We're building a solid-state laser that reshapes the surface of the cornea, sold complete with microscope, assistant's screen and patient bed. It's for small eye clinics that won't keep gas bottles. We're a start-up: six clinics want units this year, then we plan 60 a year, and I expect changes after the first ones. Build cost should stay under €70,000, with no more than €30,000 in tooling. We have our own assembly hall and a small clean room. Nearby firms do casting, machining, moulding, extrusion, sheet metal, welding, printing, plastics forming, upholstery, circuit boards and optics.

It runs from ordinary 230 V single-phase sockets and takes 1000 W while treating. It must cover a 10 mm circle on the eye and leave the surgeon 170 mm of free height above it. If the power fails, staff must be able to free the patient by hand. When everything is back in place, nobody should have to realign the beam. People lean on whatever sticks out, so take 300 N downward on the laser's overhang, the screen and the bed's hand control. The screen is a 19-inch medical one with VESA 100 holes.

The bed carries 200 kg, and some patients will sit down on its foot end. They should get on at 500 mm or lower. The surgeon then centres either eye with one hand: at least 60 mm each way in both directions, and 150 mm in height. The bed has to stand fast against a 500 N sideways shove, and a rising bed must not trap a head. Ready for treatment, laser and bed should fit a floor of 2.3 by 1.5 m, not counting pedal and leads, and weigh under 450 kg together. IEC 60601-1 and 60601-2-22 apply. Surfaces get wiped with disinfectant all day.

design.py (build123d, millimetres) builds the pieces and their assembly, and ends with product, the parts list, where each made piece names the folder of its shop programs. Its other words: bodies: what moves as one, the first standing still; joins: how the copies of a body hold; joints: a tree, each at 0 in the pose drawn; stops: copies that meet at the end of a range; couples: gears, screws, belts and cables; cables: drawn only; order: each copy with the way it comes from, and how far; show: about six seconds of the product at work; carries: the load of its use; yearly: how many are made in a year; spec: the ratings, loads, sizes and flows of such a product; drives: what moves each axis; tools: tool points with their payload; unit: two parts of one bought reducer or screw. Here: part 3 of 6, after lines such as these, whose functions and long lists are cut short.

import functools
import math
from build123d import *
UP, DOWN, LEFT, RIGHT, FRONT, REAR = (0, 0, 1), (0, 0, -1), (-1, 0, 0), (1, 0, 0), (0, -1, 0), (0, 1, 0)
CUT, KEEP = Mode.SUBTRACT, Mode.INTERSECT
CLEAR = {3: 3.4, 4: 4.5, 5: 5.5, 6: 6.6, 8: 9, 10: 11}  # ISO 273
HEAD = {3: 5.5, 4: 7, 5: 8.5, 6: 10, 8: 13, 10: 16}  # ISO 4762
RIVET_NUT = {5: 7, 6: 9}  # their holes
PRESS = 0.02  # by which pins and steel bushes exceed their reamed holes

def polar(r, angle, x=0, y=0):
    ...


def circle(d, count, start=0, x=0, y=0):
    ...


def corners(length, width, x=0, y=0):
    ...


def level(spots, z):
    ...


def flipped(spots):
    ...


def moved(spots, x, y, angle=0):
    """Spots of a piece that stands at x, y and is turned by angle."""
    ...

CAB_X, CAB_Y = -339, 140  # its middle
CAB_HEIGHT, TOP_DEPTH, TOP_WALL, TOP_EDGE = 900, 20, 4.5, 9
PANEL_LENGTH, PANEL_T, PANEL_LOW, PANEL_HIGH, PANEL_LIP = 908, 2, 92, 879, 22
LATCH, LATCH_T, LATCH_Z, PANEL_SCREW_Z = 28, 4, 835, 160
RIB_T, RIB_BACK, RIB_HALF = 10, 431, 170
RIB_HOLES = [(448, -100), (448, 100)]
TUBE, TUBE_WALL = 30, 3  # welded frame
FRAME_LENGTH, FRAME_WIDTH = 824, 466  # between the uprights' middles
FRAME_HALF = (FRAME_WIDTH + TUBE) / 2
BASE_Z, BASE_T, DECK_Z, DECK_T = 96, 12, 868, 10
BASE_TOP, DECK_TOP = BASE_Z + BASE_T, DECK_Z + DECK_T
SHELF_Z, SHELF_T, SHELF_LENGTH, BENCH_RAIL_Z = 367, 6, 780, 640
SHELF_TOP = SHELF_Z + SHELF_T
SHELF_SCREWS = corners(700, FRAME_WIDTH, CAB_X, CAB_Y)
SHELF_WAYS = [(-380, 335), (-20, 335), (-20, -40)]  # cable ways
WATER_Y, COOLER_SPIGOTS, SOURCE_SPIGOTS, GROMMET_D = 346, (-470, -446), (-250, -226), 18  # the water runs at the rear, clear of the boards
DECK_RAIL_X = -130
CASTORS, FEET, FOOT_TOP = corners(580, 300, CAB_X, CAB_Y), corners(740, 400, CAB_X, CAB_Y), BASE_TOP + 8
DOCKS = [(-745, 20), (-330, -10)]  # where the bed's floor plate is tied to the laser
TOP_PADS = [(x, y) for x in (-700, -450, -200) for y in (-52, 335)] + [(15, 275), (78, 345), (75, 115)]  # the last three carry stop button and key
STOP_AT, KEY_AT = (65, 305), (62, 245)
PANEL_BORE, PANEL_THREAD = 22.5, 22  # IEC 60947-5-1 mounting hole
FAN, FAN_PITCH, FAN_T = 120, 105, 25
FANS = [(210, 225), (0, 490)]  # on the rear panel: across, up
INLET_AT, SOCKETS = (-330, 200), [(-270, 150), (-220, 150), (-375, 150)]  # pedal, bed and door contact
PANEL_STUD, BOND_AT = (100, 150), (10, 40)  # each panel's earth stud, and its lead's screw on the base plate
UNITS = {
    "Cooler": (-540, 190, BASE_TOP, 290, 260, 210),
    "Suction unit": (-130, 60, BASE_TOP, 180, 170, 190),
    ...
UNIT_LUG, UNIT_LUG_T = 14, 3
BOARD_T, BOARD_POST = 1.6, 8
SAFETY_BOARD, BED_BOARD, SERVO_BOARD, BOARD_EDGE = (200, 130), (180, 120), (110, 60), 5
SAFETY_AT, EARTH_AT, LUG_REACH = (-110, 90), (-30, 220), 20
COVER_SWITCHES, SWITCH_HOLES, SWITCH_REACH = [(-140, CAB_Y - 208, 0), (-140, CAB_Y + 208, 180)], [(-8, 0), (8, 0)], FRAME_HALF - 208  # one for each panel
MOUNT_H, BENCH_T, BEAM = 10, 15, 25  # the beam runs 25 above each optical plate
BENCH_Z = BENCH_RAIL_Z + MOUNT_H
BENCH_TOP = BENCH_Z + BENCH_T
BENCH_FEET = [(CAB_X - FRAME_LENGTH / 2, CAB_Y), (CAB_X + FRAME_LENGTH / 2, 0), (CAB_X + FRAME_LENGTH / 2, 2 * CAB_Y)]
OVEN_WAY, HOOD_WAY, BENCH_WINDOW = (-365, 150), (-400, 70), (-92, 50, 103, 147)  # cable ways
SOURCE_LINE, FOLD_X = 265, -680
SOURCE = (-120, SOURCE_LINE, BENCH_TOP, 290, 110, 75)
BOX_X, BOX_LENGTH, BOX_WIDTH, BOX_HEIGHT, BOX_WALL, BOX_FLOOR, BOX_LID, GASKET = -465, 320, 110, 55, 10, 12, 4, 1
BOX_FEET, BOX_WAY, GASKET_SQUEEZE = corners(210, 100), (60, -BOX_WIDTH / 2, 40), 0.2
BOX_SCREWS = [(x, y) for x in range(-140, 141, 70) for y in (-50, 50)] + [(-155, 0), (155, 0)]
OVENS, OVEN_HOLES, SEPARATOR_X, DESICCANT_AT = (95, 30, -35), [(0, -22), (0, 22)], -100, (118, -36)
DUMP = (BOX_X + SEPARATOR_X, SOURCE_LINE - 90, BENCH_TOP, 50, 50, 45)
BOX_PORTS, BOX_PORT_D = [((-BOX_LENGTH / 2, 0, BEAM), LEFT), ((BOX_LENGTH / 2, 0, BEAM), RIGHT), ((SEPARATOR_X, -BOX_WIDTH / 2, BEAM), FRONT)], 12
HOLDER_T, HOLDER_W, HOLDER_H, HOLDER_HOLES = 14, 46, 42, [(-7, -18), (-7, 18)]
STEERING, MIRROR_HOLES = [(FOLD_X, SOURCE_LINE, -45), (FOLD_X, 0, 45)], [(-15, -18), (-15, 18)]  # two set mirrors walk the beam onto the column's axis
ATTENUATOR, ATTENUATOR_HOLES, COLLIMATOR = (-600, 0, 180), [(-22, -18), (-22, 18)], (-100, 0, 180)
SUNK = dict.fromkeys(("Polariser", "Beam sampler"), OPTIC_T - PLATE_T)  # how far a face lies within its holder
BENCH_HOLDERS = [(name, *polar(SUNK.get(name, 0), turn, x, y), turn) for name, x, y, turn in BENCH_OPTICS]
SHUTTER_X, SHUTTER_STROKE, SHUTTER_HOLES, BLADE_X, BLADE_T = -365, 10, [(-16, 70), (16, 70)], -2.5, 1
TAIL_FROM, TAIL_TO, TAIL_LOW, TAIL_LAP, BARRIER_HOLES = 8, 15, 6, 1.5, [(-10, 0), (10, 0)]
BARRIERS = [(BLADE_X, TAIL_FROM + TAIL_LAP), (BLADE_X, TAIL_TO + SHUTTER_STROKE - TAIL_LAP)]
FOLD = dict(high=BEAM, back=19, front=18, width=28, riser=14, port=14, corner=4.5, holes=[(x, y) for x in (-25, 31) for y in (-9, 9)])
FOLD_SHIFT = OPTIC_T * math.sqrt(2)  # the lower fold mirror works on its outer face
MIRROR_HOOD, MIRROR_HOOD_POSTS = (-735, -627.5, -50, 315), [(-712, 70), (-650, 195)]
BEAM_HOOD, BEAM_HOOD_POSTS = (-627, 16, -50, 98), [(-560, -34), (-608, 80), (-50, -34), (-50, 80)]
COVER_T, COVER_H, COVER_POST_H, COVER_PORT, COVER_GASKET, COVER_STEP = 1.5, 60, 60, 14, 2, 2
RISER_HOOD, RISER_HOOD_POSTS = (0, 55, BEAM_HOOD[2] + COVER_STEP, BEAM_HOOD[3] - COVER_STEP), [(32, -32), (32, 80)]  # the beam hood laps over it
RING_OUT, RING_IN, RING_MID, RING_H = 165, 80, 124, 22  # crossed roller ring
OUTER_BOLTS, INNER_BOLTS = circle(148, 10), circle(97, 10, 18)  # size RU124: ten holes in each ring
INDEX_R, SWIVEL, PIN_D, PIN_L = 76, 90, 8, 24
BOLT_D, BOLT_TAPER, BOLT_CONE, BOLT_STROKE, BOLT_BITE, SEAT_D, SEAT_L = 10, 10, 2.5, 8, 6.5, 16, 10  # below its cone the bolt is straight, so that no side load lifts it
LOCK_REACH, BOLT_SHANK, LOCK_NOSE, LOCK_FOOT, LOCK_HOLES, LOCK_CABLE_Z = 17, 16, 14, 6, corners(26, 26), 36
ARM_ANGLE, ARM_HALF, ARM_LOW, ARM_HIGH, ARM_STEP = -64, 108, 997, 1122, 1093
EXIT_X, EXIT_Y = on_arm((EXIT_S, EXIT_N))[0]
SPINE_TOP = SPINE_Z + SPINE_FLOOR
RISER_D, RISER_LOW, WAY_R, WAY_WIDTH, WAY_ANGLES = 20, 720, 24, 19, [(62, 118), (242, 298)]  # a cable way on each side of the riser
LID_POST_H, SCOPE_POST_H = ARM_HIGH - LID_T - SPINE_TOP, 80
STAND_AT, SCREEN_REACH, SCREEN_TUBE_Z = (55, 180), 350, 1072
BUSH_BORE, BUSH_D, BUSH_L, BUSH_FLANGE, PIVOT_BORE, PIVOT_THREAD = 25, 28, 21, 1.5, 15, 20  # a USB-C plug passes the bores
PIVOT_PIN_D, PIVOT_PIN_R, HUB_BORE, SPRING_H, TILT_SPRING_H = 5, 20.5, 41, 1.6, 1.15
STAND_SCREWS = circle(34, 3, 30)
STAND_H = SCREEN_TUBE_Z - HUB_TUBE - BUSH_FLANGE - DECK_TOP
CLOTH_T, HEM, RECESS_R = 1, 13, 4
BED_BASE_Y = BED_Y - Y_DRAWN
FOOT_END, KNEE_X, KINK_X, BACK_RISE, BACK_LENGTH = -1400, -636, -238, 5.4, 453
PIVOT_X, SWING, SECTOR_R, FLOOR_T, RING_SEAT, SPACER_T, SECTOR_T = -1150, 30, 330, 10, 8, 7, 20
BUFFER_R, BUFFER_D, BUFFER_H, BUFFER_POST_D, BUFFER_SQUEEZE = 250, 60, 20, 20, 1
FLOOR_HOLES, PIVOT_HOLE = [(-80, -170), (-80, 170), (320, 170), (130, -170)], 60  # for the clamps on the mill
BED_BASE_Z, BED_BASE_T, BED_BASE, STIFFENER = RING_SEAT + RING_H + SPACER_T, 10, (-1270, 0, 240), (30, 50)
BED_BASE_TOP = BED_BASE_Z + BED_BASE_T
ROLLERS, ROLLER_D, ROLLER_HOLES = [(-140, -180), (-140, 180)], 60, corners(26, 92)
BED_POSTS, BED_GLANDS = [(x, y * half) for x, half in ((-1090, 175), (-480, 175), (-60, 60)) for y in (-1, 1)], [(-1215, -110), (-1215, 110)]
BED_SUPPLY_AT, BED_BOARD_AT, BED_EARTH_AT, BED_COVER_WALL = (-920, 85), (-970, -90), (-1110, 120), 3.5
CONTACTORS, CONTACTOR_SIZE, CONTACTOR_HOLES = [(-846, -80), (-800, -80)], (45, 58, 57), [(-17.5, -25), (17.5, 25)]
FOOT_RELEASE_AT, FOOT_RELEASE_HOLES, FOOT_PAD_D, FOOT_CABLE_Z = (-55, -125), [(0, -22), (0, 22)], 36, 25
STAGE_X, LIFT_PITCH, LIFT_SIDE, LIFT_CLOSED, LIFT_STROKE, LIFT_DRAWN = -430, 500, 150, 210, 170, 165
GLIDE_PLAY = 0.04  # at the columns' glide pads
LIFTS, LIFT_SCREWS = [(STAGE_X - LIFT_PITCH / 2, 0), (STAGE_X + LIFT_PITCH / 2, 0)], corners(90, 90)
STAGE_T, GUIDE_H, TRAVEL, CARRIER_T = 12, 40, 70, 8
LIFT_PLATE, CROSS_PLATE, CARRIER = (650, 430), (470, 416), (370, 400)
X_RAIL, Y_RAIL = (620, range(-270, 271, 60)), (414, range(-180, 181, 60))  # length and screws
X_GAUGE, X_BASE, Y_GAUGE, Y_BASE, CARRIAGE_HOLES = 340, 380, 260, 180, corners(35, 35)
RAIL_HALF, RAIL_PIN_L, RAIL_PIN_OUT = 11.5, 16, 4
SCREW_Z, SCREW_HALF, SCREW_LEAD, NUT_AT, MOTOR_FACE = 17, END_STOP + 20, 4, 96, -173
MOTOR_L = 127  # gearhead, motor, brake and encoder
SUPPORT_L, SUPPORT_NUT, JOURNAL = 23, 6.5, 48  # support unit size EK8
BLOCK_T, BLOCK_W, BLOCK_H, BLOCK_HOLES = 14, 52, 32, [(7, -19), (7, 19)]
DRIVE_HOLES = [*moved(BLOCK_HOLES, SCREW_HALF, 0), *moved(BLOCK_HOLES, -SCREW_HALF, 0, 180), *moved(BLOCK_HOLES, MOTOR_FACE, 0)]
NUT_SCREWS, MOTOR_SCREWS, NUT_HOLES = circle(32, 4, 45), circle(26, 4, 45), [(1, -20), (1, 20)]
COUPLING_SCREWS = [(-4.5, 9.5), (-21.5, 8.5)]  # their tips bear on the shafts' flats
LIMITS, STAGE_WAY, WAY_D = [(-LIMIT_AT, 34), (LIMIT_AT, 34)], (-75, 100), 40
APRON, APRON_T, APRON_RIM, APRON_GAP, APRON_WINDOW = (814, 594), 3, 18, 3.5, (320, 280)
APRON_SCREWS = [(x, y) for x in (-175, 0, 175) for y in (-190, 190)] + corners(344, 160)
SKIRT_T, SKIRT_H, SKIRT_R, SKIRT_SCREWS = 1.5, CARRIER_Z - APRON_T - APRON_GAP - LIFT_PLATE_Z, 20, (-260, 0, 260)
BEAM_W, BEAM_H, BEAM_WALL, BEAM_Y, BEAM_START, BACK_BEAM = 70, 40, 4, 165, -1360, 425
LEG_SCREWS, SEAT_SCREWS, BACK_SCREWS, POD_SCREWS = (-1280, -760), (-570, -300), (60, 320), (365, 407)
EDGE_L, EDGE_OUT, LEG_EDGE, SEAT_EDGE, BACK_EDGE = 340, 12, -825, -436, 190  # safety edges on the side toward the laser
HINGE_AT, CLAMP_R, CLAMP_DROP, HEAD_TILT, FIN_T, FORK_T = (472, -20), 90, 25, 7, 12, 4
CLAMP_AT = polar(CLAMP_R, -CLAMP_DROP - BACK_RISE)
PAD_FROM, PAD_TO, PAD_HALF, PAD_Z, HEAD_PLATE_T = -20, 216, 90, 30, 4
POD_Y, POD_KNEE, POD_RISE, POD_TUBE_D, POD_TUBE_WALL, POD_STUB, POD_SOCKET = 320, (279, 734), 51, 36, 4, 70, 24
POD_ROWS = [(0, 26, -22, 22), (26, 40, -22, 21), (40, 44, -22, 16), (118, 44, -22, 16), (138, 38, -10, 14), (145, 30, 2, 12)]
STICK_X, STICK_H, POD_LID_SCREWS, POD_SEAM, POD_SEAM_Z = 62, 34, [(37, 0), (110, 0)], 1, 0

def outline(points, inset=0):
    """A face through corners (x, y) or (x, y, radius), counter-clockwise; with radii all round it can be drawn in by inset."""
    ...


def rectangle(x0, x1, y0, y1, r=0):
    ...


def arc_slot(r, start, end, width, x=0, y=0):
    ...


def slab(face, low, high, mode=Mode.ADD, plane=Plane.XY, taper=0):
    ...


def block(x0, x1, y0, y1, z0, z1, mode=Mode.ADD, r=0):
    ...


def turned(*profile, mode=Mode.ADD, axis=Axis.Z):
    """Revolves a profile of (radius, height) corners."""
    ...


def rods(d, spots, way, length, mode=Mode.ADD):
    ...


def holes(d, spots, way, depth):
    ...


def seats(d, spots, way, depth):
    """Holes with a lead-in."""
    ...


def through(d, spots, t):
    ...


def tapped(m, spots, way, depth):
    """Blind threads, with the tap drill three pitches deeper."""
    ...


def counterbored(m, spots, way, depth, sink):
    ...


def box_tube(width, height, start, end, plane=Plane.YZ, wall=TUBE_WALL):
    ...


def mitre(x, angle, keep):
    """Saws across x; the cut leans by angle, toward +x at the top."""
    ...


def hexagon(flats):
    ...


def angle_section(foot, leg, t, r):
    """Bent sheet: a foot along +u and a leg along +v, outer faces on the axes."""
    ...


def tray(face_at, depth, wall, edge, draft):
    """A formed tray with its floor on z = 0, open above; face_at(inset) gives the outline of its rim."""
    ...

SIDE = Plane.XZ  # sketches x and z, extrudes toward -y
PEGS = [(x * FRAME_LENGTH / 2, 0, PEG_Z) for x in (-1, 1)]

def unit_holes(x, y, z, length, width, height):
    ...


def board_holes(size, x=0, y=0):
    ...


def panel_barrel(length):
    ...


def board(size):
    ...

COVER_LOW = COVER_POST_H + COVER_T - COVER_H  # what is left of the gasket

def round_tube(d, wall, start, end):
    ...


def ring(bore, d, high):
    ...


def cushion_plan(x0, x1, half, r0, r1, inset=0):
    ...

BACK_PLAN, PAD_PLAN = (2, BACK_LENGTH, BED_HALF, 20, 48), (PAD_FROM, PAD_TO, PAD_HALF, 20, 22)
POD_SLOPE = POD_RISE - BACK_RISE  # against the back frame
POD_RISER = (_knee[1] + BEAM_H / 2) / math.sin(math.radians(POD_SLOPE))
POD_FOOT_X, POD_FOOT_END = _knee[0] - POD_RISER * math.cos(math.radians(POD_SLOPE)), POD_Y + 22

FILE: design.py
def make_pod_foot():
    with BuildPart() as part:
        block(POD_FOOT_X - 38, POD_FOOT_X + 38, BEAM_Y - BEAM_W / 2, POD_FOOT_END, 0, 8, r=10)
        through(CLEAR[6], [(x, BEAM_Y) for x in POD_SCREWS], 8)
        through(GROMMET_D, [(POD_FOOT_X, POD_Y)], 8)
    return part.part


def make_pod_riser():
    with BuildPart() as part:
        round_tube(POD_TUBE_D, POD_TUBE_WALL, -30, POD_RISER + 30)
        mitre(0, POD_SLOPE - 90, Keep.TOP)
        mitre(POD_RISER, POD_RISE / 2, Keep.BOTTOM)
    return part.part


def make_pod_stub():
    with BuildPart() as part:
        round_tube(POD_TUBE_D, POD_TUBE_WALL, -30, POD_STUB)
        mitre(0, -POD_RISE / 2, Keep.TOP)
        holes(4, [(POD_STUB - POD_SOCKET / 2, 0, -POD_TUBE_D / 2 - 1)], UP, POD_TUBE_WALL + 3)
    return part.part


def make_pod():
    low, top = POD_ROWS[2][2:]
    with BuildPart() as part:
        loft([Plane.YZ.offset(x) * rectangle(-half, half, z0, z1, min(9, (z1 - z0) / 2 - 1)) for x, half, z0, z1 in POD_ROWS], ruled=True)
        x, half, z0, z1 = POD_ROWS[1]  # a seam parts the collar from the case
        slab(rectangle(-50, 50, -30, 30) - rectangle(POD_SEAM - half, half - POD_SEAM, z0 + POD_SEAM, z1 - POD_SEAM, 8), x, x + POD_SEAM, CUT, Plane.YZ)
        (x0, half0, *_), (x1, half1, *_), (x2, half2, *_), (x3, half3, *_) = POD_ROWS[1:5]  # and another runs along both sides
        side = [(x0, half0 - POD_SEAM), (x1, half1 - POD_SEAM), (x2, half2 - POD_SEAM), (x3, half3 - POD_SEAM), (x3, 50), (x0, 50)]
        for spots in (side, flipped(side)[::-1]):
            slab(outline(spots), POD_SEAM_Z, POD_SEAM_Z + POD_SEAM, CUT)
        block(42, 105, -32, 32, low, top - 3, CUT, 8)
        holes(POD_TUBE_D + 0.4, [(0, 0, 0)], RIGHT, POD_SOCKET)
        holes(18, [(0, 0, -2)], RIGHT, 45)
        holes(PANEL_BORE, [(STICK_X, 0, top)], DOWN, 3)
        holes(CLEAR[4], [(POD_SOCKET / 2, 0, low)], UP, 6)
        holes(2.4, level(POD_LID_SCREWS, low), UP, 9)
    return part.part


def make_pod_lid():
    with BuildPart() as part:
        block(31, 116, -34.5, 34.5, 0, 1.5, r=8)
        through(3.2, POD_LID_SCREWS, 1.5)
    return part.part


def make_joystick_base():
    with BuildPart() as part:
        panel_barrel(26)
        with Locations((0, 0, -3)):
            Sphere(7.05, mode=CUT)
        turned((0, -3), (3.1, -3), (5.6, 3), (0, 3), mode=CUT)
    return part.part


def make_joystick():
    with BuildPart() as part:
        with Locations((0, 0, -3)):
            Sphere(7)
        turned((0, 0), (2.5, 0), (2.5, STICK_H - 13), (16, STICK_H - 7, 6), (16, STICK_H + 11, 11), (0, STICK_H + 11))
    return part.part


# ---- Bed: base
STRAPS = list(zip([(0, 0), (300, 160)], moved(DOCKS, -PIVOT_X, -BED_BASE_Y)))  # from the pivot; with the laser's base they make a triangle


def make_floor_plate():
    with BuildPart() as part:
        with BuildSketch():
            add(rectangle(-120, SECTOR_R + 35, -225, 215, 70))
            for (x, y), (u, v) in STRAPS:
                add(Pos(x, y) * Rot(0, 0, math.degrees(math.atan2(v - y, u - x))) * rectangle(0, math.hypot(u - x, v - y) + 30, -30, 30, 25))
        extrude(amount=FLOOR_T)
        seats(RING_OUT + 0.1, [(0, 0, FLOOR_T)], DOWN, FLOOR_T - RING_SEAT)
        through(RING_MID + 4, [(0, 0)], FLOOR_T)
        through(5, OUTER_BOLTS, FLOOR_T)
        through(CLEAR[10], FLOOR_HOLES, FLOOR_T)
    return part.part


def make_dock_post():
    high = BASE_Z - FLOOR_T
    with BuildPart() as part:
        turned((0, 0), (15, 0), (15, high - 1), (14, high), (0, high))
        tapped(10, [(0, 0, high)], DOWN, 20)
    return part.part


def make_index_sector():
    """Holds the lock's two seats, and the track whose ends stop the rubber buffer."""
    width = BUFFER_D + 4
    short = math.degrees(((width - BUFFER_D) / 2 + BUFFER_SQUEEZE) / BUFFER_R)
    with BuildPart() as part:
        slab(arc_slot(SECTOR_R - 56, -SWING, 0, 152), 0, SECTOR_T)
        slab(arc_slot(BUFFER_R, short - SWING, -short, width), 0, SECTOR_T, CUT)
        seats(SEAT_D, [(*polar(SECTOR_R, a), SECTOR_T) for a in (0, -SWING)], DOWN, SEAT_L)
    return part.part


def make_buffer_post():
    """It stands through the bed's base, from below."""
    r, low = BUFFER_POST_D / 2, FLOOR_T + 3 - BED_BASE_Z
    with BuildPart() as part:
        turned((0, low), (r - 1, low), (r, low + 1), (r, low + BUFFER_H), (r + 5, low + BUFFER_H), (r + 5, 0), (r - 0.2, 0), (r - 0.2, BED_BASE_T - 1), (r - 1, BED_BASE_T), (0, BED_BASE_T))
    return part.part


def make_buffer():
    return ring(BUFFER_POST_D, BUFFER_D, BUFFER_H)


def make_pivot_spacer():
    """Its spigots centre the bed's base on the inner ring."""
    low, high, bore = RING_IN / 2 - 0.03, PIVOT_HOLE / 2 - 0.15, 22
    with BuildPart() as part:
        turned((bore, -4), (low - 1, -4), (low, -3), (low, 0), (RING_MID / 2 - 3, 0), (RING_MID / 2 - 3, SPACER_T), (high, SPACER_T), (high, SPACER_T + 3), (high - 1, SPACER_T + 4), (bore, SPACER_T + 4))
        through(CLEAR[5], INNER_BOLTS, SPACER_T)
    return part.part


ROLLER_PLACES = [(x, y, math.degrees(math.atan2(y, x - PIVOT_X))) for x, y in ROLLERS]  # their axles point at the pivot
BED_LOCK_AT, BUFFER_AT = (PIVOT_X + SECTOR_R, 0), (PIVOT_X + BUFFER_R, 0)
BED_SWITCH_AT = polar(SECTOR_R - 10, -SWING - 5, PIVOT_X)  # docked, it stands over the sector's solid end, and it leaves the sector as the bed swings out


def bed_plan(inset):
    return cushion_plan(BED_BASE[0] - 8, BED_BASE[1] + 8, BED_BASE[2] + 8, 68, 68, inset)


def make_bed_base():
    t = BED_BASE_T
    with BuildPart() as part:
        slab(bed_plan(8), 0, t)
        block(-560, -300, -80, 80, 0, t, CUT, 25)
        through(PIVOT_HOLE, [(PIVOT_X, 0)], t)
        through(CLEAR[5], moved(INNER_BOLTS, PIVOT_X, 0), t)
        through(CLEAR[8], [p for at in LIFTS for p in moved(LIFT_SCREWS, *at)], t)
        through(18, [BED_LOCK_AT], t)
        through(6, moved(LOCK_HOLES, *BED_LOCK_AT), t)
        through(12, [BED_SWITCH_AT], t)
        through(BUFFER_POST_D, [BUFFER_AT], t)
        through(4, BED_POSTS + [p for at in CONTACTORS for p in moved(CONTACTOR_HOLES, *at)], t)
        through(5, unit_holes(*BED_SUPPLY_AT, *UNITS["Power supply"][2:]) + moved(FOOT_RELEASE_HOLES, *FOOT_RELEASE_AT), t)
        through(3, board_holes(BED_BOARD, *BED_BOARD_AT), t)
        through(16, BED_GLANDS, t)
        through(6, [BED_EARTH_AT], t)
        for x, y, turn in ROLLER_PLACES:
            slab(Pos(x, y) * Rot(0, 0, turn) * rectangle(-20, 20, -35, 35, 3), 0, t, CUT)
            through(6, moved(ROLLER_HOLES, x, y, turn), t)
    return part.part


def make_base_stiffener():
    with BuildPart() as part:
        box_tube(*STIFFENER, -1190, -200)
    return part.part


def make_roller_housing():
    with BuildPart() as part:
        block(-21, 21, -54, 54, BED_BASE_TOP, BED_BASE_TOP + 6, r=4)
        block(-18, 18, -34, 34, 18, 66)
        block(-14, 14, -31.5, 31.5, 18, 62, CUT)
        rods(12, [(-18, 0, ROLLER_D / 2)], RIGHT, 36)
        holes(CLEAR[6], level(ROLLER_HOLES, BED_BASE_TOP), UP, 6)
    return part.part


def make_roller():
    with BuildPart() as part:
        turned((6.03, -13.9), (ROLLER_D / 2, -13.9, 3), (ROLLER_D / 2, 13.9, 3), (6.03, 13.9), axis=Axis.X)
    return part.part


BED_COVER_H = 100
BED_COVER_FORM = (bed_plan, BED_COVER_H, BED_COVER_WALL, 14, 3)
BED_COVER_WAY = (STAGE_X, 120)


def make_base_cover():
    """Drawn face down, as it is trimmed."""
    half = LIFT_SIDE / 2 + 2
    with BuildPart() as part:
        add(tray(*BED_COVER_FORM))
        for x, y in LIFTS:
            block(x - half, x + half, y - half, y + half, 0, BED_COVER_WALL, CUT, 16)
        through(WAY_D, [(BED_COVER_WAY[0], -BED_COVER_WAY[1])], BED_COVER_WALL)
        through(FOOT_PAD_D + 4, flipped([FOOT_RELEASE_AT]), BED_COVER_WALL)
        through(CLEAR[4], BED_POSTS, BED_COVER_WALL)
    return part.part


def make_bed_board():
    return board(BED_BOARD)


def make_contactor():
    width, length, high = CONTACTOR_SIZE
    with BuildPart() as part:
        block(-width / 2, width / 2, -length / 2, length / 2, 0, 4, r=2)
        block(-width / 2, width / 2, 8 - length / 2, length / 2 - 8, 0, high - 12)
        block(-width / 2, width / 2, -11, 11, 0, high)
        through(CLEAR[4], CONTACTOR_HOLES, 4)
    return part.part


def make_foot_release():
    with BuildPart() as part:
        block(-12, 12, -29, 29, 0, 4, r=6)
        turned((0, 0), (15, 0), (15, 72), (6.05, 72), (6.05, 50), (9.1, 50), (9.1, 46 - BOLT_STROKE), (0, 46 - BOLT_STROKE))
        rods(8, [(0, 0, FOOT_CABLE_Z)], LEFT, 24)
        through(CLEAR[5], FOOT_RELEASE_HOLES, 4)
    return part.part


def make_foot_plunger():
    r, low = FOOT_PAD_D / 2, 72 + BOLT_STROKE
    with BuildPart() as part:
        turned((0, 46), (9, 46), (9, 50), (6, 50), (6, low), (r, low), (r, low + 26, 4), (0, low + 26))
    return part.part


def lift_stage(k):
    """Tube k of the column's three, drawn closed. Its foot runs in the tube before it, over half the stroke."""
    half, top = LIFT_SIDE / 2 - 7 * k - GLIDE_PLAY * bool(k), LIFT_CLOSED - 12 + 6 * k
    block(-half, half, -half, half, 20 * bool(k), top, r=14 - 3 * k)
    if k:
        block(-half - 3, half + 3, -half - 3, half + 3, 20, 50, r=16 - 3 * k)
    inner = LIFT_SIDE / 2 - 7 * (k + 1)
    if k < 2:
        block(-inner - 3, inner + 3, -inner - 3, inner + 3, 20, 50 + LIFT_STROKE / 2, CUT, 13 - 3 * k)
    block(-inner, inner, -inner, inner, 20, top - 20 * (k == 2), CUT, 11 - 3 * k)


def make_lift_column():
    with BuildPart() as part:
        lift_stage(0)
        through(8, LIFT_SCREWS, 16)
    return part.part


def make_lift_sleeve():
    with BuildPart() as part:
        lift_stage(1)
    return part.part


def make_lift_ram():
    with BuildPart() as part:
        lift_stage(2)
        holes(8, level(LIFT_SCREWS, LIFT_CLOSED), DOWN, 16)
    return part.part


# ---- Bed: cross slides about STAGE_X
X_CARRIAGES, Y_CARRIAGES = corners(X_BASE, X_GAUGE), corners(Y_GAUGE, Y_BASE)
X_RAIL_SCREWS = [(x, y * X_GAUGE / 2) for y in (-1, 1) for x in X_RAIL[1]]
Y_RAIL_SCREWS = [(x * Y_GAUGE / 2, y) for x in (-1, 1) for y in Y_RAIL[1]]

X_DRIVE, Y_DRIVE = (NUT_AT, 0, 0), (0, NUT_AT, 90)
# The first rail of each pair lies against two pins.
X_PINS, Y_PINS = ([(x * rail[1][-1], -gauge / 2 - RAIL_HALF - (PIN_D + PRESS) / 2) for x in (-1, 1)] for rail, gauge in ((X_RAIL, X_GAUGE), (Y_RAIL, Y_GAUGE)))


def stage_plate(size, t, r=SKIRT_R):
    block(-size[0] / 2, size[0] / 2, -size[1] / 2, size[1] / 2, 0, t, r=r)


def make_lift_plate():
    with BuildPart() as part:
        stage_plate(LIFT_PLATE, STAGE_T)
        through(CLEAR[8], [p for x, y in LIFTS for p in moved(LIFT_SCREWS, x - STAGE_X, y)], STAGE_T)
        through(6, X_RAIL_SCREWS, STAGE_T)
        seats(PIN_D, level(X_PINS, STAGE_T), DOWN, STAGE_T)
        through(5, moved(DRIVE_HOLES, *X_DRIVE), STAGE_T)
        through(3, moved(LIMITS, *X_DRIVE), STAGE_T)
        through(WAY_D, [(0, STAGE_WAY[1])], STAGE_T)
        for side, way in ((-1, REAR), (1, FRONT)):
            tapped(4, [(x, side * LIFT_PLATE[1] / 2, STAGE_T / 2) for x in SKIRT_SCREWS], way, 10)
    return part.part


def make_cross_plate():
    with BuildPart() as part:
        stage_plate(CROSS_PLATE, STAGE_T)
        through(CLEAR[6], [p for at in X_CARRIAGES for p in moved(CARRIAGE_HOLES, *at)], STAGE_T)
        through(CLEAR[5], moved(NUT_HOLES, *X_DRIVE), STAGE_T)
        through(6, Y_RAIL_SCREWS, STAGE_T)
        seats(PIN_D, level(moved(Y_PINS, 0, 0, 90), STAGE_T), DOWN, STAGE_T)
        through(5, moved(DRIVE_HOLES, *Y_DRIVE), STAGE_T)
        through(3, moved(LIMITS, *Y_DRIVE), STAGE_T)
        through(WAY_D, [STAGE_WAY], STAGE_T)
    return part.part


def make_carrier_plate():
    with BuildPart() as part:
        stage_plate(CARRIER, CARRIER_T, 6)
        through(CLEAR[6], [p for at in Y_CARRIAGES for p in moved(CARRIAGE_HOLES, *at)], CARRIER_T)
        through(CLEAR[5], moved(NUT_HOLES, *Y_DRIVE), CARRIER_T)
        through(WAY_D, [STAGE_WAY], CARRIER_T)
        through(4, APRON_SCREWS, CARRIER_T)
    return part.part


def apron_rim(start, end):
    """A flange along y with round ends; its outer face lies on x = 0."""
    with BuildPart() as part:
        slab(angle_section(3 * APRON_T, APRON_RIM, APRON_T, APRON_T).mirror(Plane.YZ), -end, -start, plane=SIDE)
        fillet(part.edges().filter_by(Axis.X).group_by(Axis.Z)[-1], 2 * APRON_T)
    return part.part


def make_stage_apron():
    """It roofs the skirts over the whole travel, so that no finger gets into the slides. Its turned-up rim bears 200 N at a corner, and leaves out the beams at the foot end."""
    t, (x, y), (u, v), beams = APRON_T, *((a / 2, b / 2) for a, b in (APRON, APRON_WINDOW)), BEAM_Y + BEAM_W / 2 + 4
    x_end, y_end = x - 2 * t - SKIRT_R, y - 2 * t - SKIRT_R
    with BuildPart() as part:
        block(2 * t - x, x - 2 * t, 2 * t - y, y - 2 * t, 0, t, r=SKIRT_R)
        for turn, out, start, end in ((0, x, -y_end, y_end), (90, y, -x_end, x_end), (270, y, -x_end, x_end), (180, x, beams, y_end), (180, x, -y_end, -beams)):
            add(Rot(0, 0, turn) * Pos(out, 0, 0) * apron_rim(start, end))
        block(-u, u, -v, v, 0, t, CUT, 4)
        through(CLEAR[4], APRON_SCREWS, t)
    return part.part


def make_stage_skirt():
    x, y, t = LIFT_PLATE[0] / 2, LIFT_PLATE[1] / 2, SKIRT_T
    with BuildPart() as part:
        slab(outline([(-x - t, -0.5), (-x - t, -y - t, SKIRT_R + t), (x + t, -y - t, SKIRT_R + t), (x + t, -0.5), (x, -0.5), (x, -y, SKIRT_R), (-x, -y, SKIRT_R), (-x, -0.5)]), 0, SKIRT_H)
        holes(CLEAR[4], [(u, -y, STAGE_T / 2) for u in SKIRT_SCREWS], FRONT, t)
    return part.part


def rail_section(play):
    half = [(RAIL_HALF, 0), (RAIL_HALF, 9), (RAIL_HALF - 3, 12), (RAIL_HALF - 3, 14), (RAIL_HALF, 17), (RAIL_HALF, 22 + play)]
    return outline([(y + play, z) for y, z in half] + [(-y - play, z) for y, z in half[::-1]])


def rail(length, screws):
    with BuildPart() as part:
        slab(rail_section(0), -length / 2, length / 2, plane=Plane.YZ)
        counterbored(6, [(x, 0, 22) for x in screws], DOWN, 22, 9)
    return part.part


def make_long_guide():
    return rail(*X_RAIL)


def make_short_guide():
    return rail(*Y_RAIL)


def make_carriage():
    with BuildPart() as part:
        block(-42, 42, -23, 23, 6, GUIDE_H - 2)
        block(-29, 29, -24, 24, 6, GUIDE_H)
        slab(rail_section(0.04), -42, 42, CUT, Plane.YZ)
        holes(6, level(CARRIAGE_HOLES, GUIDE_H), DOWN, 10)
    return part.part


def across(spots, x):
    """Spots round the ball screw's axis, in the plane at x."""
    return [(x, y, SCREW_Z + z) for y, z in spots]


def make_ball_screw():  # its k5 journals are drawn at their nominal size
    with BuildPart() as part:
        turned((0, -SCREW_HALF - JOURNAL), (4, -SCREW_HALF - JOURNAL), (4, -SCREW_HALF), (6, -SCREW_HALF), (6, SCREW_HALF), (4, SCREW_HALF), (4, SCREW_HALF + 8), (0, SCREW_HALF + 8), axis=Axis.X)
        block(-SCREW_HALF - JOURNAL, 12 - SCREW_HALF - JOURNAL, -4, 4, 3.5, 4, CUT)
    return part.part


def make_ball_nut():
    with BuildPart() as part:
        turned((6.05, -20), (21, -20), (21, -10), (12, -10), (12, 20), (6.05, 20), axis=Axis.X)
        block(-20, 20, -21, 21, -16, 16, KEEP)
        holes(CLEAR[4], [(-20, y, z) for y, z in NUT_SCREWS], RIGHT, 10)
        holes(7.4, [(-20, y, z) for y, z in NUT_SCREWS], RIGHT, 4.5)
    return part.part


def make_nut_bracket():
    with BuildPart() as part:
        block(-10, 12, -BLOCK_W / 2, BLOCK_W / 2, 1, GUIDE_H)
        seats(24.1, [(-10, 0, SCREW_Z)], RIGHT, 22)
        tapped(4, across(NUT_SCREWS, -10), RIGHT, 13)
        tapped(5, level(NUT_HOLES, GUIDE_H), DOWN, 14)
    return part.part


def drive_block():
    block(0, BLOCK_T, -BLOCK_W / 2, BLOCK_W / 2, 0, BLOCK_H)
    holes(17, [(0, 0, SCREW_Z)], RIGHT, BLOCK_T)
    through(CLEAR[5], BLOCK_HOLES, BLOCK_H)


def make_bearing_block():
    with BuildPart() as part:
        drive_block()
        seats(22, [(0, 0, SCREW_Z)], RIGHT, 7)  # of a 608 bearing, which only steadies the screw's far end
    return part.part


def make_support_unit():
    """Its preloaded pair of angular contact bearings takes the screw's thrust both ways."""
    with BuildPart() as part:
        block(0, SUPPORT_L, -BLOCK_W / 2, BLOCK_W / 2, 0, BLOCK_H)
        holes(12.5, [(0, 0, SCREW_Z)], RIGHT, SUPPORT_L)
        holes(17, [(4.5, 0, SCREW_Z)], RIGHT, 14)
        through(CLEAR[5], BLOCK_HOLES, BLOCK_H)
    return part.part


def make_support_ring():
    """Collars, inner rings and lock nut."""
    end = SUPPORT_L + SUPPORT_NUT
    with BuildPart() as part:
        turned((4, 0), (6.24, 0), (6.24, 4.5), (8.49, 4.5), (8.49, 18.5), (6.24, 18.5), (6.24, SUPPORT_L + 0.5), (7, SUPPORT_L + 0.5), (7, end), (4, end))
    return part.part


def make_motor_block():
    with BuildPart() as part:
        drive_block()
        holes(CLEAR[3], across(MOTOR_SCREWS, 0), RIGHT, BLOCK_T)
    return part.part


def make_bearing_outer():
    return ring(12.5, 22, 7)


def make_bearing_inner():
    return ring(8, 12.5, 7)


def make_coupling():
    with BuildPart() as part:
        turned((3, -26), (9.5, -26), (9.5, -17), (8, -17), (8, -9), (9.5, -9), (9.5, 0), (4, 0), (4, -12), (0, -12), (0, -15), (3, -15), axis=Axis.X)
        holes(3, [(x, 0, 0) for x, _ in COUPLING_SCREWS], UP, 10)
    return part.part


def make_gearmotor():
    """Its face lies on x = 0: planetary stage, motor, brake, encoder."""
    with BuildPart() as part:
        turned((0, -MOTOR_L), (14, -MOTOR_L), (14, 13 - MOTOR_L), (16, 13 - MOTOR_L), (16, -92), (15, -92), (15, -34), (16, -34), (16, 0), (8.45, 0), (8.45, 2), (3.02, 2), (3.02, -8), (6.02, -8), (6.02, -14), (0, -14), axis=Axis.X)
        holes(3, [(0, y, z) for y, z in MOTOR_SCREWS], LEFT, 8)
    return part.part


def make_gearmotor_shaft():
    with BuildPart() as part:
        turned((0, -13.98), (6, -13.98), (6, -8.02), (3, -8.02), (3, 27), (0, 27), axis=Axis.X)
        block(15, 27, -3, 3, 2.5, 3, CUT)
    return part.part


# ---- Bed: top frame
def make_leg_beam():
    with BuildPart() as part:
        box_tube(BEAM_W, BEAM_H, BEAM_START, KINK_X + 10, wall=BEAM_WALL)
        mitre(KINK_X, -BACK_RISE / 2, Keep.BOTTOM)
        holes(RIVET_NUT[5], [(x, 0, BEAM_H / 2) for x in LEG_SCREWS + SEAT_SCREWS], DOWN, BEAM_WALL)
    return part.part


def make_back_beam():
    with BuildPart() as part:
        box_tube(BEAM_W, BEAM_H, -10, BACK_BEAM, wall=BEAM_WALL)
        mitre(0, BACK_RISE / 2, Keep.TOP)
        holes(RIVET_NUT[5], [(x, 0, BEAM_H / 2) for x in BACK_SCREWS], DOWN, BEAM_WALL)
        holes(RIVET_NUT[6], [(x, 0, -BEAM_H / 2) for x in POD_SCREWS], UP, BEAM_WALL)
    return part.part


def make_cross_beam():
    with BuildPart() as part:
        box_tube(BEAM_W, BEAM_H, BEAM_W / 2 - BEAM_Y, BEAM_Y - BEAM_W / 2, wall=BEAM_WALL)
    return part.part


def make_head_fork():
    """Drawn flat about the hinge. The pair is welded on over a gauge of the fin and its linings, and springs shut under the star knob."""
    root, rise, (x, y) = BACK_BEAM - HINGE_AT[0], -HINGE_AT[1], CLAMP_AT
    with BuildPart() as part:
        slab(outline([(root, rise - 14), (-12, -14, 20), (x + 6, y - 22, 14), (x + 22, y + 6, 14), (8, 13, 12), (-22, 13, 10), (root + 12, rise + 14, 4), (root, rise + 14)]), 0, FORK_T)
        through(8.5, [(0, 0), CLAMP_AT], FORK_T)
    return part.part


def make_head_fin():
    """Drawn flat about the hinge."""
    low, high = (polar(CLAMP_R + 16, k * (HEAD_TILT + 9) - CLAMP_DROP) for k in (-1, 1))
    with BuildPart() as part:
        slab(outline([(-4, PAD_Z), (-16, 4, 14), (-10, -15, 12), (*low, 14), (*high, 30), (high[0] + 6, PAD_Z - 16, 16), (170, PAD_Z - 6), (170, PAD_Z)]), 0, FIN_T)
        through(8.2, [(0, 0)], FIN_T)
        slab(arc_slot(CLAMP_R, -CLAMP_DROP - HEAD_TILT, HEAD_TILT - CLAMP_DROP, 8.4), 0, FIN_T, CUT)
    return part.part


def make_head_plate():
    with BuildPart() as part:
        slab(cushion_plan(*PAD_PLAN, HEM + 1), 0, HEAD_PLATE_T)
    return part.part


def make_star_knob():
    with BuildPart() as part:
        turned((0, -30), (4, -30), (4, 0), (11, 0), (11, 16), (25, 18), (25, 32, 4), (0, 32))
        holes(14, level(circle(56, 6), 15), UP, 18)
    return part.part


def make_safety_edge():
    """Its foot lies under a cushion's board, its switching lip stands beyond the cushion."""
    with BuildPart() as part:
        slab(outline([(-HEM - 20, 0), (-HEM - 20, -18, 2), (EDGE_OUT, -18, 8), (EDGE_OUT, 0, 8)]), -EDGE_L / 2, EDGE_L / 2, plane=Plane.YZ)
    return part.part


def make_pod_edge():
    with BuildPart() as part:
        slab(outline([(0, -3), (EDGE_OUT, -3, 6), (EDGE_OUT, 11, 6), (0, 11)]), -38, 38, plane=Plane.YZ)
    return part.part


# ---- Standard parts
@functools.cache
def make_screw(standard, m, length):
    with BuildPart() as part:
        shank = [(0, -length), (0.4 * m, -length), (m / 2, 0.1 * m - length)]
        if standard == "ISO4762":
            turned(*shank, (m / 2, 0), (HEAD[m] / 2, 0), (HEAD[m] / 2, 0.9 * m), (0.45 * HEAD[m], m), (0, m))
            slab(hexagon(0.8 * m), 0.45 * m, m, CUT)
        elif standard == "ISO7380":
            turned(*shank, (m / 2, 0), (0.95 * m, 0), (0.95 * m, 0.1 * m), (0.75 * m, 0.36 * m), (0.39 * m, 0.55 * m), (0, 0.55 * m))
            slab(hexagon(0.6 * m), 0.2 * m, 0.55 * m, CUT)
        elif standard == "ISO10642":
            turned(*shank, (m / 2, -0.62 * m), (1.12 * m, 0), (0, 0))
            slab(hexagon(0.6 * m), -0.4 * m, 0, CUT)
        elif standard == "ISO4026":
            turned(*shank, (m / 2, 0), (0, 0))
            slab(hexagon(m / 2), -m / 2, 0, CUT)
        else:
            turned((0, -length), (0.1 * m, -length), (m / 2, 0.8 * m - length), (m / 2, 0), (0.95 * m, 0), (0.95 * m, 0.45 * m), (0.65 * m, 0.8 * m), (0, 0.8 * m))
    return part.part


@functools.cache
def make_pin(d, length):
    with BuildPart() as part:
        turned((0, 0), (0.4 * d, 0), ((d + PRESS) / 2, 0.1 * d), ((d + PRESS) / 2, length - 0.1 * d), (0.4 * d, length), (0, length))
    return part.part


def nut(m, flats, high, collar=0):
    with BuildPart() as part:
        slab(hexagon(flats), 0, high)
        rods(flats - 1, [(0, 0, 0)], UP, high + collar)
        through(m, [(0, 0)], high + collar)
    return part.part


def make_lock_nut():
    return nut(8, 13, 6.8, 2.4)


def make_earth_nut():
    return nut(6, 10, 5.2, 1.8)


def make_jam_nut():
    return nut(12, 18, 6)


def make_weld_nut():
    return nut(8, 14, 6.5)


def rivet_nut(m):  # without the bulge that setting raises behind the wall
    r, length = RIVET_NUT[m] / 2, 2 * m + 1
    with BuildPart() as part:
        turned((m / 2, -length), (r, -length), (r, 0), (m / 2 + 0.2, 0), (m / 2 + 0.2, -TUBE_WALL), (m / 2, -TUBE_WALL))
    return part.part


def make_rivet_nut_m5():
    return rivet_nut(5)


def make_rivet_nut_m6():
    return rivet_nut(6)


def make_clinch_nut():
    with BuildPart() as part:
        turned((1.5, -0.9), (2.1, -0.9), (2.1, 0), (3.15, 0), (3.15, 1.5), (1.5, 1.5))
    return part.part


def make_earth_stud():
    with BuildPart() as part:
        turned((0, 0), (3, 0), (3, 14.4), (2.4, 15), (0, 15))
    return part.part


def make_lid_insert():
    with BuildPart() as part:
        turned((2, -6), (2.5, -6), (2.5, 0), (2, 0))
    return part.part


def make_lock_washer():
    return ring(6.4, 11, 1)


def make_earth_lug():
    with BuildPart() as part:
        add(ring(6.4, 12, 1))
        block(5, 10, -2.5, 2.5, 0, 1)
        rods(5, [(10, 0, 2)], RIGHT, LUG_REACH - 10)
    return part.part


def grommet(hole, length):
    with BuildPart() as part:
        turned((hole / 2 - 2, -length), (hole / 2 - 0.5, -length), (hole / 2 + 0.2, 1.5 - length), (hole / 2 + 0.2, 0), (hole / 2 + 2, 0), (hole / 2 + 2, 2, 1), (hole / 2 - 2, 2))
    return part.part


def make_screen_grommet():
    return grommet(PIVOT_BORE, 6)


def make_cable_grommet():
    return grommet(GROMMET_D, 6)


def make_box_grommet():
    return grommet(9, 6)


def make_large_grommet():
    return grommet(WAY_D, 6)


def make_tube_plug():
    x, y, t = BEAM_W / 2, BEAM_H / 2, BEAM_WALL
    with BuildPart() as part:
        block(-x, x, -y, y, 0, 3, r=t)
        block(t + 1 - x, x - t - 1, t + 1 - y, y - t - 1, -10, 0, r=1)
        for z in (-9, -6, -3):
            block(t - 0.05 - x, x - t + 0.05, t - 0.05 - y, y - t + 0.05, z, z + 1, r=1)
        block(t + 2 - x, x - t - 2, t + 2 - y, y - t - 2, -10, 0, CUT)
    return part.part


def make_gland():
    with BuildPart() as part:
        turned((4.5, -8), (8, -8), (8, 0), (7.6, 5.5), (10.6, 5.5), (10.6, 19), (7.6, 25), (4.5, 25))
        slab(hexagon(19), 0, 3.5)
        through(9, [(0, 0)], 4)
    return part.part


def post(m, high, stud):
    """A hexagon spacer, with a stud below and a thread above."""
    with BuildPart() as part:
        slab(hexagon(m + 2.5), 0, high)
        rods(m, [(0, 0, 0)], DOWN, stud)
        holes(m, [(0, 0, high)], DOWN, min(high - 1.5, 14))
    return part.part


def make_board_post():
    return post(3, BOARD_POST, 5)


def make_short_post():
    return post(4, SCOPE_POST_H, 8)


def make_hood_post():
    return post(4, COVER_POST_H, 8)


def make_riser_post():
    return post(4, COVER_POST_H - COVER_STEP, 8)


def make_lid_post():
    return post(4, LID_POST_H, 5)


# ---- Where each copy sits, on which body, and in what order it goes in
# Screws in the shutter, the scanner, the couplings and the bearing rings go in with threadlocker.
places, bodies, joins, fasteners = {}, {"cabinet": []}, [], {}
HERE = Location()
SCREW_KINDS = {"Cap screw": "ISO4762", "Button screw": "ISO7380", "Countersunk screw": "ISO10642", "Set screw": "ISO4026", "Tapping screw": "TAPPING"}


def fit(piece, body, *where, to=(), by=None):
    """Places copies on a body; each is joined to the copies "to"."""
    names = []
    for place in where:
        places.setdefault(piece, []).append(place)
        names.append(f"{piece}-{len(places[piece])}")
        joins.extend([names[-1], other, by] for other in to)
    bodies.setdefault(body, []).extend(names)
    return names


def put(names, way=UP, travel=150, frame=HERE):
    way = (frame * Pos(way)).position - frame.position
    return {"put": names, "from": [round(v, 6) for v in way], "travel": travel}


def group(name, steps, way=UP, travel=300, frame=HERE):
    return [{"group": name, "steps": steps}, put(["@" + name], way, travel, frame)]


def facing(spot, way):
    return Location(Plane(spot, z_dir=way))


def screws(kind, m, length, body, spots, out=UP, frame=HERE, travel=None):
    """Screws whose heads bear at the spots and look toward out."""
    piece = f"{kind} {'' if kind == 'Tapping screw' else 'M'}{m}x{length}"
    fasteners[piece] = (SCREW_KINDS[kind], m, length)
    return put(fit(piece, body, *(frame * facing(p, out) for p in spots)), out, travel or length + 2, frame)


cap = functools.partial(screws, "Cap screw")
button = functools.partial(screws, "Button screw")
sunk = functools.partial(screws, "Countersunk screw")
FLIP = Rot(180, 0, 0)


def stand(x, y, z, turn=0):
    return Pos(x, y, z) * Rot(0, 0, turn)


def unit(name, body, size, frame=HERE, way=UP):
    return [put(fit(name, body, frame * Pos(*size[:3])), way, 15), cap(5, 10, body, level(unit_holes(*size), size[2] + UNIT_LUG_T), UP, frame)]


def circuit(name, body, size, frame, mount=None):
    """A board on its posts; mount: the steps that build it up aside, if it carries more than its parts."""
    spots = board_holes(size)
    posts, card = put(fit("Board post", body, *(frame * Pos(*p) for p in spots)), UP, 10), fit(name, body, frame * Pos(0, 0, BOARD_POST))
    return [posts, *(group(card[0].lower(), [{"put": card}, *mount(card)], UP, 60) if mount else [put(card, UP, 60)]), cap(3, 6, body, level(spots, BOARD_POST + BOARD_T), UP, frame)]


def panel_part(name, body, frame, wall):
    return [put(fit(name, body, frame), UP, 45, frame), put(fit("Ring nut", body, frame * Pos(0, 0, -wall - 4)), DOWN, 40, frame)]


def earth_lug(body, frame):
    return [put(fit("Lock washer", body, frame), UP, 20, frame), put(fit("Earth lug", body, frame * Pos(0, 0, 1)), UP, 20, frame)]


def earth_screw(body, frame):
    return [*earth_lug(body, frame), cap(6, 10, body, [(0, 0, 2)], UP, frame)]


def rivet_nuts(m, body, host, spots, out=UP, frame=HERE):
    return put(fit(f"Rivet nut M{m}", body, *(frame * facing(p, out) for p in spots), to=[host], by="crimp"), out, 15, frame)


def pushed_in(name, body, frame, host):
    return put(fit(name, body, frame, to=host, by="press"), UP, 25, frame)


def lock(body, bolt, frame):
    return [put(fit("Lock housing", body, frame) + fit("Lock bolt", bolt, frame), UP, 80), cap(6, 16, body, level(LOCK_HOLES, LOCK_FOOT), UP, frame)]


def held_optic(name, body, frame, kind="Optic holder", spots=HOLDER_HOLES):
    holder = fit(kind, body, frame)
    return [put(holder), cap(4, 50, body, level(spots, HOLDER_H), UP, frame), put(fit(name, body, frame * facing((-SUNK.get(name, 0), 0, BEAM), RIGHT), to=holder, by="glue"), RIGHT, 10, frame)]


def folded(name, body, frame, sizes, glass, seat, way=UP):
    wedge = fit(name, body, frame)
    return [put(wedge), cap(4, 12, body, level(sizes["holes"], 6), UP, frame), put(fit(glass, body, frame * seat, to=wedge, by="glue"), way, 60, frame)]


def cabinet_frame():
    base = fit("Base plate", "cabinet", Pos(0, 0, BASE_Z))
    posts = fit("Upright", "cabinet", *(stand(x, y, BASE_TOP, 180 * (y > CAB_Y)) for x, y in corners(FRAME_LENGTH, FRAME_WIDTH, CAB_X, CAB_Y)), to=base, by="weld")
    steps, top = [{"put": base}, put(posts, UP, 50)], []
    for z in (SHELF_Z, BENCH_RAIL_Z, DECK_Z):
        for k, way in enumerate((FRONT, REAR)):
            top.append(fit("Long rail", "cabinet", Pos(CAB_X, CAB_Y + way[1] * FRAME_WIDTH / 2, z - TUBE / 2), to=posts[k::2], by="weld"))
            steps.append(put(top[-1], way, 60))
    top = top[-2] + top[-1]
    for x, z, ends in ((CAB_X - FRAME_LENGTH / 2, BENCH_RAIL_Z, posts[:2]), (CAB_X + FRAME_LENGTH / 2, BENCH_RAIL_Z, posts[2:]), (CAB_X - FRAME_LENGTH / 2, DECK_Z, posts[:2]), (DECK_RAIL_X, DECK_Z, top)):
        steps.append(put(fit("Cross rail", "cabinet", stand(x, CAB_Y, z - TUBE / 2, 90), to=ends, by="weld"), UP, 300))
    steps.append(put(fit("Deck plate", "cabinet", Pos(0, 0, DECK_Z), to=posts + top, by="weld"), UP, 50))
    for name, (x, y) in zip(posts, corners(FRAME_LENGTH, 2 * FRAME_HALF, CAB_X, CAB_Y)):
        steps.append(rivet_nuts(5, "cabinet", name, [(x, y, z) for z in (PANEL_SCREW_Z, LATCH_Z)], REAR if y > CAB_Y else FRONT))
    steps += [rivet_nuts(5, "cabinet", f"Long rail-{k + 1}", level(SHELF_SCREWS[k::2], SHELF_Z)) for k in (0, 1)]
    steps += [rivet_nuts(6, "cabinet", f"Cross rail-{k + 1}", level(spots, BENCH_RAIL_Z)) for k, spots in enumerate((BENCH_FEET[:1], BENCH_FEET[1:]))]
    steps += [put(fit("Castor fork", "cabinet", Pos(*p)) + fit("Castor wheel", "cabinet", Pos(*p)), DOWN, 15) for p in CASTORS]
    for k, p in enumerate(FEET):
        steps += group(f"foot {k + 1}", [{"put": fit("Levelling foot", "cabinet", Pos(*p))}, put(fit("Jam nut", "cabinet", Pos(*p, BASE_Z - 6)), UP, 30)], DOWN, 25)
    return steps


def cabinet_units():
    plate = fit("Shelf", "cabinet", Pos(0, 0, SHELF_Z))
    steps, shelf = [], [{"put": plate}, put(fit("Edge trim", "cabinet", *(Pos(*p, SHELF_TOP) for p in SHELF_WAYS), to=plate, by="glue"), UP, 20)]
    for name, size in UNITS.items():
        (steps if size[2] == BASE_TOP else shelf).extend(unit(name, "cabinet", size))
    shelf += [*circuit("Safety board", "cabinet", SAFETY_BOARD, Pos(*SAFETY_AT, SHELF_TOP)), *(pushed_in("Cable grommet", "cabinet", Pos(x, WATER_Y, SHELF_TOP), plate) for x in COOLER_SPIGOTS)]
    for x, y, turn in COVER_SWITCHES:
        shelf += [put(fit("Cover switch", "cabinet", stand(x, y, SHELF_TOP, turn))), cap(3, 16, "cabinet", level(moved(SWITCH_HOLES, x, y), SHELF_TOP + 10))]
    for frame in (Pos(*EARTH_AT, BASE_TOP), *(side * Pos(*BOND_AT, BASE_TOP) for side in PANELS)):
        steps += earth_screw("cabinet", frame)
    return steps + [{"group": "shelf", "steps": shelf}, {"put": ["@shelf"], "path": [[0, 0, 10], [0, -520, 0]]}, cap(5, 16, "cabinet", level(SHELF_SCREWS, SHELF_TOP), travel=150)]


SHUTTER, ROTATOR, HOOD_RIM = Pos(SHUTTER_X, 0, BENCH_TOP), stand(*ATTENUATOR[:2], BENCH_TOP, ATTENUATOR[2]), Pos(0, 0, BENCH_TOP + COVER_LOW)


def optical_bench():
    body, box, lid = "cabinet", Pos(BOX_X, SOURCE_LINE, BENCH_TOP), BOX_HEIGHT + GASKET - GASKET_SQUEEZE
    plate = fit("Optical plate", body, Pos(0, 0, BENCH_Z))
    steps = [{"put": plate}, *(pushed_in("Cable grommet", body, Pos(*p, BENCH_TOP), plate) for p in (OVEN_WAY, HOOD_WAY))]
    case = fit("Conversion box", body, box)
    steps += [put(case), cap(5, 25, body, level(BOX_FEET, -BENCH_T), DOWN, box), pushed_in("Box grommet", body, box * facing(BOX_WAY, FRONT), case)]
    steps += [put(fit("Box window", body, box * facing(port, out), to=case, by="glue"), out, 10) for port, out in BOX_PORTS]
    steps += [put(fit("Crystal oven", body, *(box * Pos(x, 0, BOX_FLOOR) for x in OVENS))), cap(4, 8, body, level([p for x in OVENS for p in moved(OVEN_HOLES, x, 0)], BOX_FLOOR + 3), UP, box),
              put(fit("Separator", body, box * Pos(SEPARATOR_X, 0, BOX_FLOOR), to=case, by="glue")), put(fit("Desiccant", body, box * Pos(*DESICCANT_AT, BOX_FLOOR), to=case, by="glue")),
              put(fit("Box gasket", body, box * Pos(0, 0, BOX_HEIGHT))), put(fit("Box lid", body, box * Pos(0, 0, lid))),
              cap(4, 12, body, level(BOX_SCREWS, lid + BOX_LID), UP, box), *unit("Infrared source", body, SOURCE, way=RIGHT), *unit("Harmonic dump", body, DUMP, way=FRONT)]
    for x, y, turn in STEERING:
        steps += held_optic("Mirror", body, stand(x, y, BENCH_TOP, turn), "Mirror mount", MIRROR_HOLES)
    for name, x, y, turn in BENCH_HOLDERS:
        steps += held_optic(name, body, stand(x, y, BENCH_TOP, turn))
    cell = fit("Rotation cell", "attenuator", ROTATOR * Pos(0, 0, BEAM))
    steps += [put(fit("Rotation mount", body, ROTATOR) + cell), cap(4, 12, body, level(ATTENUATOR_HOLES, 4), UP, ROTATOR),
              put(fit("Waveplate", "attenuator", ROTATOR * facing((0, 0, BEAM), RIGHT), to=cell, by="glue"), RIGHT, 10, ROTATOR),
              *held_optic("Collimating lens", body, stand(*COLLIMATOR[:2], BENCH_TOP, COLLIMATOR[2]), "Lens mount", MIRROR_HOLES)]
    steps += folded("Fold block", body, Pos(FOLD_SHIFT, 0, BENCH_TOP), FOLD, "Mirror", facing((-FOLD_SHIFT, 0, BEAM), (-1, 0, 1)))
    steps += [put(fit("Light barrier", body, *(SHUTTER * Pos(*p) for p in BARRIERS))), cap(3, 10, body, level([p for at in BARRIERS for p in moved(BARRIER_HOLES, *at)], 3), UP, SHUTTER),
              put(fit("Shutter solenoid", body, SHUTTER) + fit("Shutter plunger", "shutter", SHUTTER)), cap(4, 12, body, level(SHUTTER_HOLES, 3), UP, SHUTTER),
              put(fit("Shutter blade", "shutter", SHUTTER * Location(Plane.YZ.offset(BLADE_X - BLADE_T / 2)))), cap(3, 6, "shutter", [(BLADE_X - BLADE_T / 2, y, BEAM) for y in (20, 26.5)], LEFT, SHUTTER)]
    steps += [put(fit("Hood gasket", body, Pos(0, 0, BENCH_TOP), to=plate, by="glue")), put(fit("Hood post", body, *(Pos(*p, BENCH_TOP) for p in MIRROR_HOOD_POSTS + BEAM_HOOD_POSTS)), UP, 20),
              put(fit("Riser post", body, *(Pos(*p, BENCH_TOP) for p in RISER_HOOD_POSTS)), UP, 20), *(put(fit(name, body, HOOD_RIM)) for name in ("Riser hood", "Mirror hood")),
              button(4, 8, body, level(MIRROR_HOOD_POSTS, COVER_H) + level(RISER_HOOD_POSTS, COVER_H - COVER_STEP), UP, HOOD_RIM)]
    return [put(fit("Bench mount", body, *(Pos(*p, BENCH_RAIL_Z) for p in BENCH_FEET)), UP, 20), *group("bench", steps, LEFT, 900), cap(6, 35, body, level(BENCH_FEET, BENCH_TOP), travel=130)]


def beam_hood():
    """It goes on through the open front, once the focus is set with the arm in place."""
    return [{"put": fit("Beam hood", "cabinet", HOOD_RIM), "path": [[0, 0, COVER_H + 5], [-BEAM_HOOD[1] - RISER_D, 0, 0], [0, -230, 0]]}, button(4, 8, "cabinet", level(BEAM_HOOD_POSTS, COVER_H), UP, HOOD_RIM)]


def cabinet_top():
    """All that is screwed to the deck from below, while the cabinet is still empty."""
    body, foot = "cabinet", Pos(*STAND_AT, DECK_TOP + STAND_H)
    cover, spigot = fit("Top cover", body, Pos(CAB_X, CAB_Y, CAB_HEIGHT) * FLIP), fit("Screen stand", body, foot)
    top = [{"put": cover}, put(fit("Cover pad", body, *(Pos(*p, DECK_TOP) for p in TOP_PADS), to=cover, by="glue"), DOWN, 40),
           *panel_part("Stop button", body, Pos(*STOP_AT, CAB_HEIGHT), TOP_WALL), *panel_part("Key switch", body, Pos(*KEY_AT, CAB_HEIGHT), TOP_WALL)]
    return [*group("top", top, UP, 60), cap(5, 20, body, level(TOP_PADS, DECK_Z), DOWN, travel=80), *column(), put(spigot), cap(6, 20, body, level(moved(STAND_SCREWS, *STAND_AT), DECK_Z), DOWN),
            put(fit("Pivot pin", body, foot * Pos(0, PIVOT_PIN_R, -10), to=spigot, by="press"), UP, 100)]


def cabinet_ends():
    body, steps = "cabinet", []
    for turn, way in ((0, RIGHT), (180, LEFT)):
        cover = fit("End cover", body, Location(Plane((CAB_X, CAB_Y, 0), x_dir=(0, way[0], 0), z_dir=way)))
        ribs = fit("End rib", body, *(stand(CAB_X, CAB_Y, z, turn) for z in (BASE_TOP, DECK_Z - RIB_T)), to=cover, by="glue")
        spots = moved(RIB_HOLES, CAB_X, CAB_Y, turn)
        steps += [*group(f"end {turn}", [{"put": cover}, put(ribs, (-way[0], 0, 0), 80)], way, 100), cap(5, 16, body, level(spots, BASE_TOP + RIB_T)), cap(5, 16, body, level(spots, DECK_Z - RIB_T), DOWN)]
    return steps


PANELS = [stand(CAB_X, CAB_Y + k * (FRAME_HALF + PANEL_T), 0, 90 + 90 * k) for k in (-1, 1)]


PANEL_EARTH = Location(Plane((PANEL_STUD[0], PANEL_T, PANEL_STUD[1]), x_dir=LEFT, z_dir=REAR))


def earthed_panel(name, frame):
    """The stud is clinched into bare metal; its lead goes to the base plate."""
    body, stud = "cabinet", frame * PANEL_EARTH
    sheet = fit(name, body, frame)
    return [{"put": sheet}, put(fit("Panel peg", body, *(frame * facing(p, REAR) for p in PEGS), to=sheet, by="press"), FRONT, 25, frame),
            put(fit("Earth stud", body, stud * Pos(0, 0, -PANEL_T), to=sheet, by="press"), DOWN, 20, stud), *earth_lug(body, stud), put(fit("Earth nut", body, stud * Pos(0, 0, 2)), UP, 20, stud)]


def cabinet_panels():
    body, (front, rear) = "cabinet", PANELS
    inlet = rear * Location(Plane((INLET_AT[0], 0, INLET_AT[1]), x_dir=RIGHT, z_dir=FRONT))
    back = [*earthed_panel("Rear panel", rear), *(pushed_in("Clinch nut", body, inlet * facing((x, 0, -PANEL_T), DOWN), ["Rear panel-1"]) for x in (-20, 20)),
            put(fit("Fan", body, *(rear * Location(Plane((x, PANEL_T, z), x_dir=RIGHT, z_dir=REAR)) for x, z in FANS)), FRONT, 40),
            button(4, 12, body, [(u, 0, v) for x, z in FANS for u, v in corners(FAN_PITCH, FAN_PITCH, x, z)], FRONT, rear),
            put(fit("Mains inlet", body, inlet), REAR, 60), cap(3, 8, body, [(x, 0, 3) for x in (-20, 20)], UP, inlet)]
    for x, z in SOCKETS:
        back += panel_part("Panel socket", body, rear * facing((x, 0, z), FRONT), PANEL_T)
    steps, sides = [*group("rear", back, REAR, 100), *group("front", earthed_panel("Front panel", front), FRONT, 40)], (-FRAME_LENGTH / 2, FRAME_LENGTH / 2)
    for frame in PANELS:
        steps += [put(fit("Latch plate", body, *(frame * Location(Plane((x, 0, LATCH_Z), x_dir=RIGHT, z_dir=FRONT)) for x in sides)), FRONT, 20, frame),
                  sunk(5, 16, body, [(x, -LATCH_T, LATCH_Z) for x in sides], FRONT, frame), button(5, 12, body, [(x, 0, PANEL_SCREW_Z) for x in sides], FRONT, frame)]
    return steps


ARM = Rot(0, 0, ARM_ANGLE)

ARM_FLOOR, EXIT = ARM * Pos(0, 0, SPINE_TOP), Pos(EXIT_X, EXIT_Y, 0)
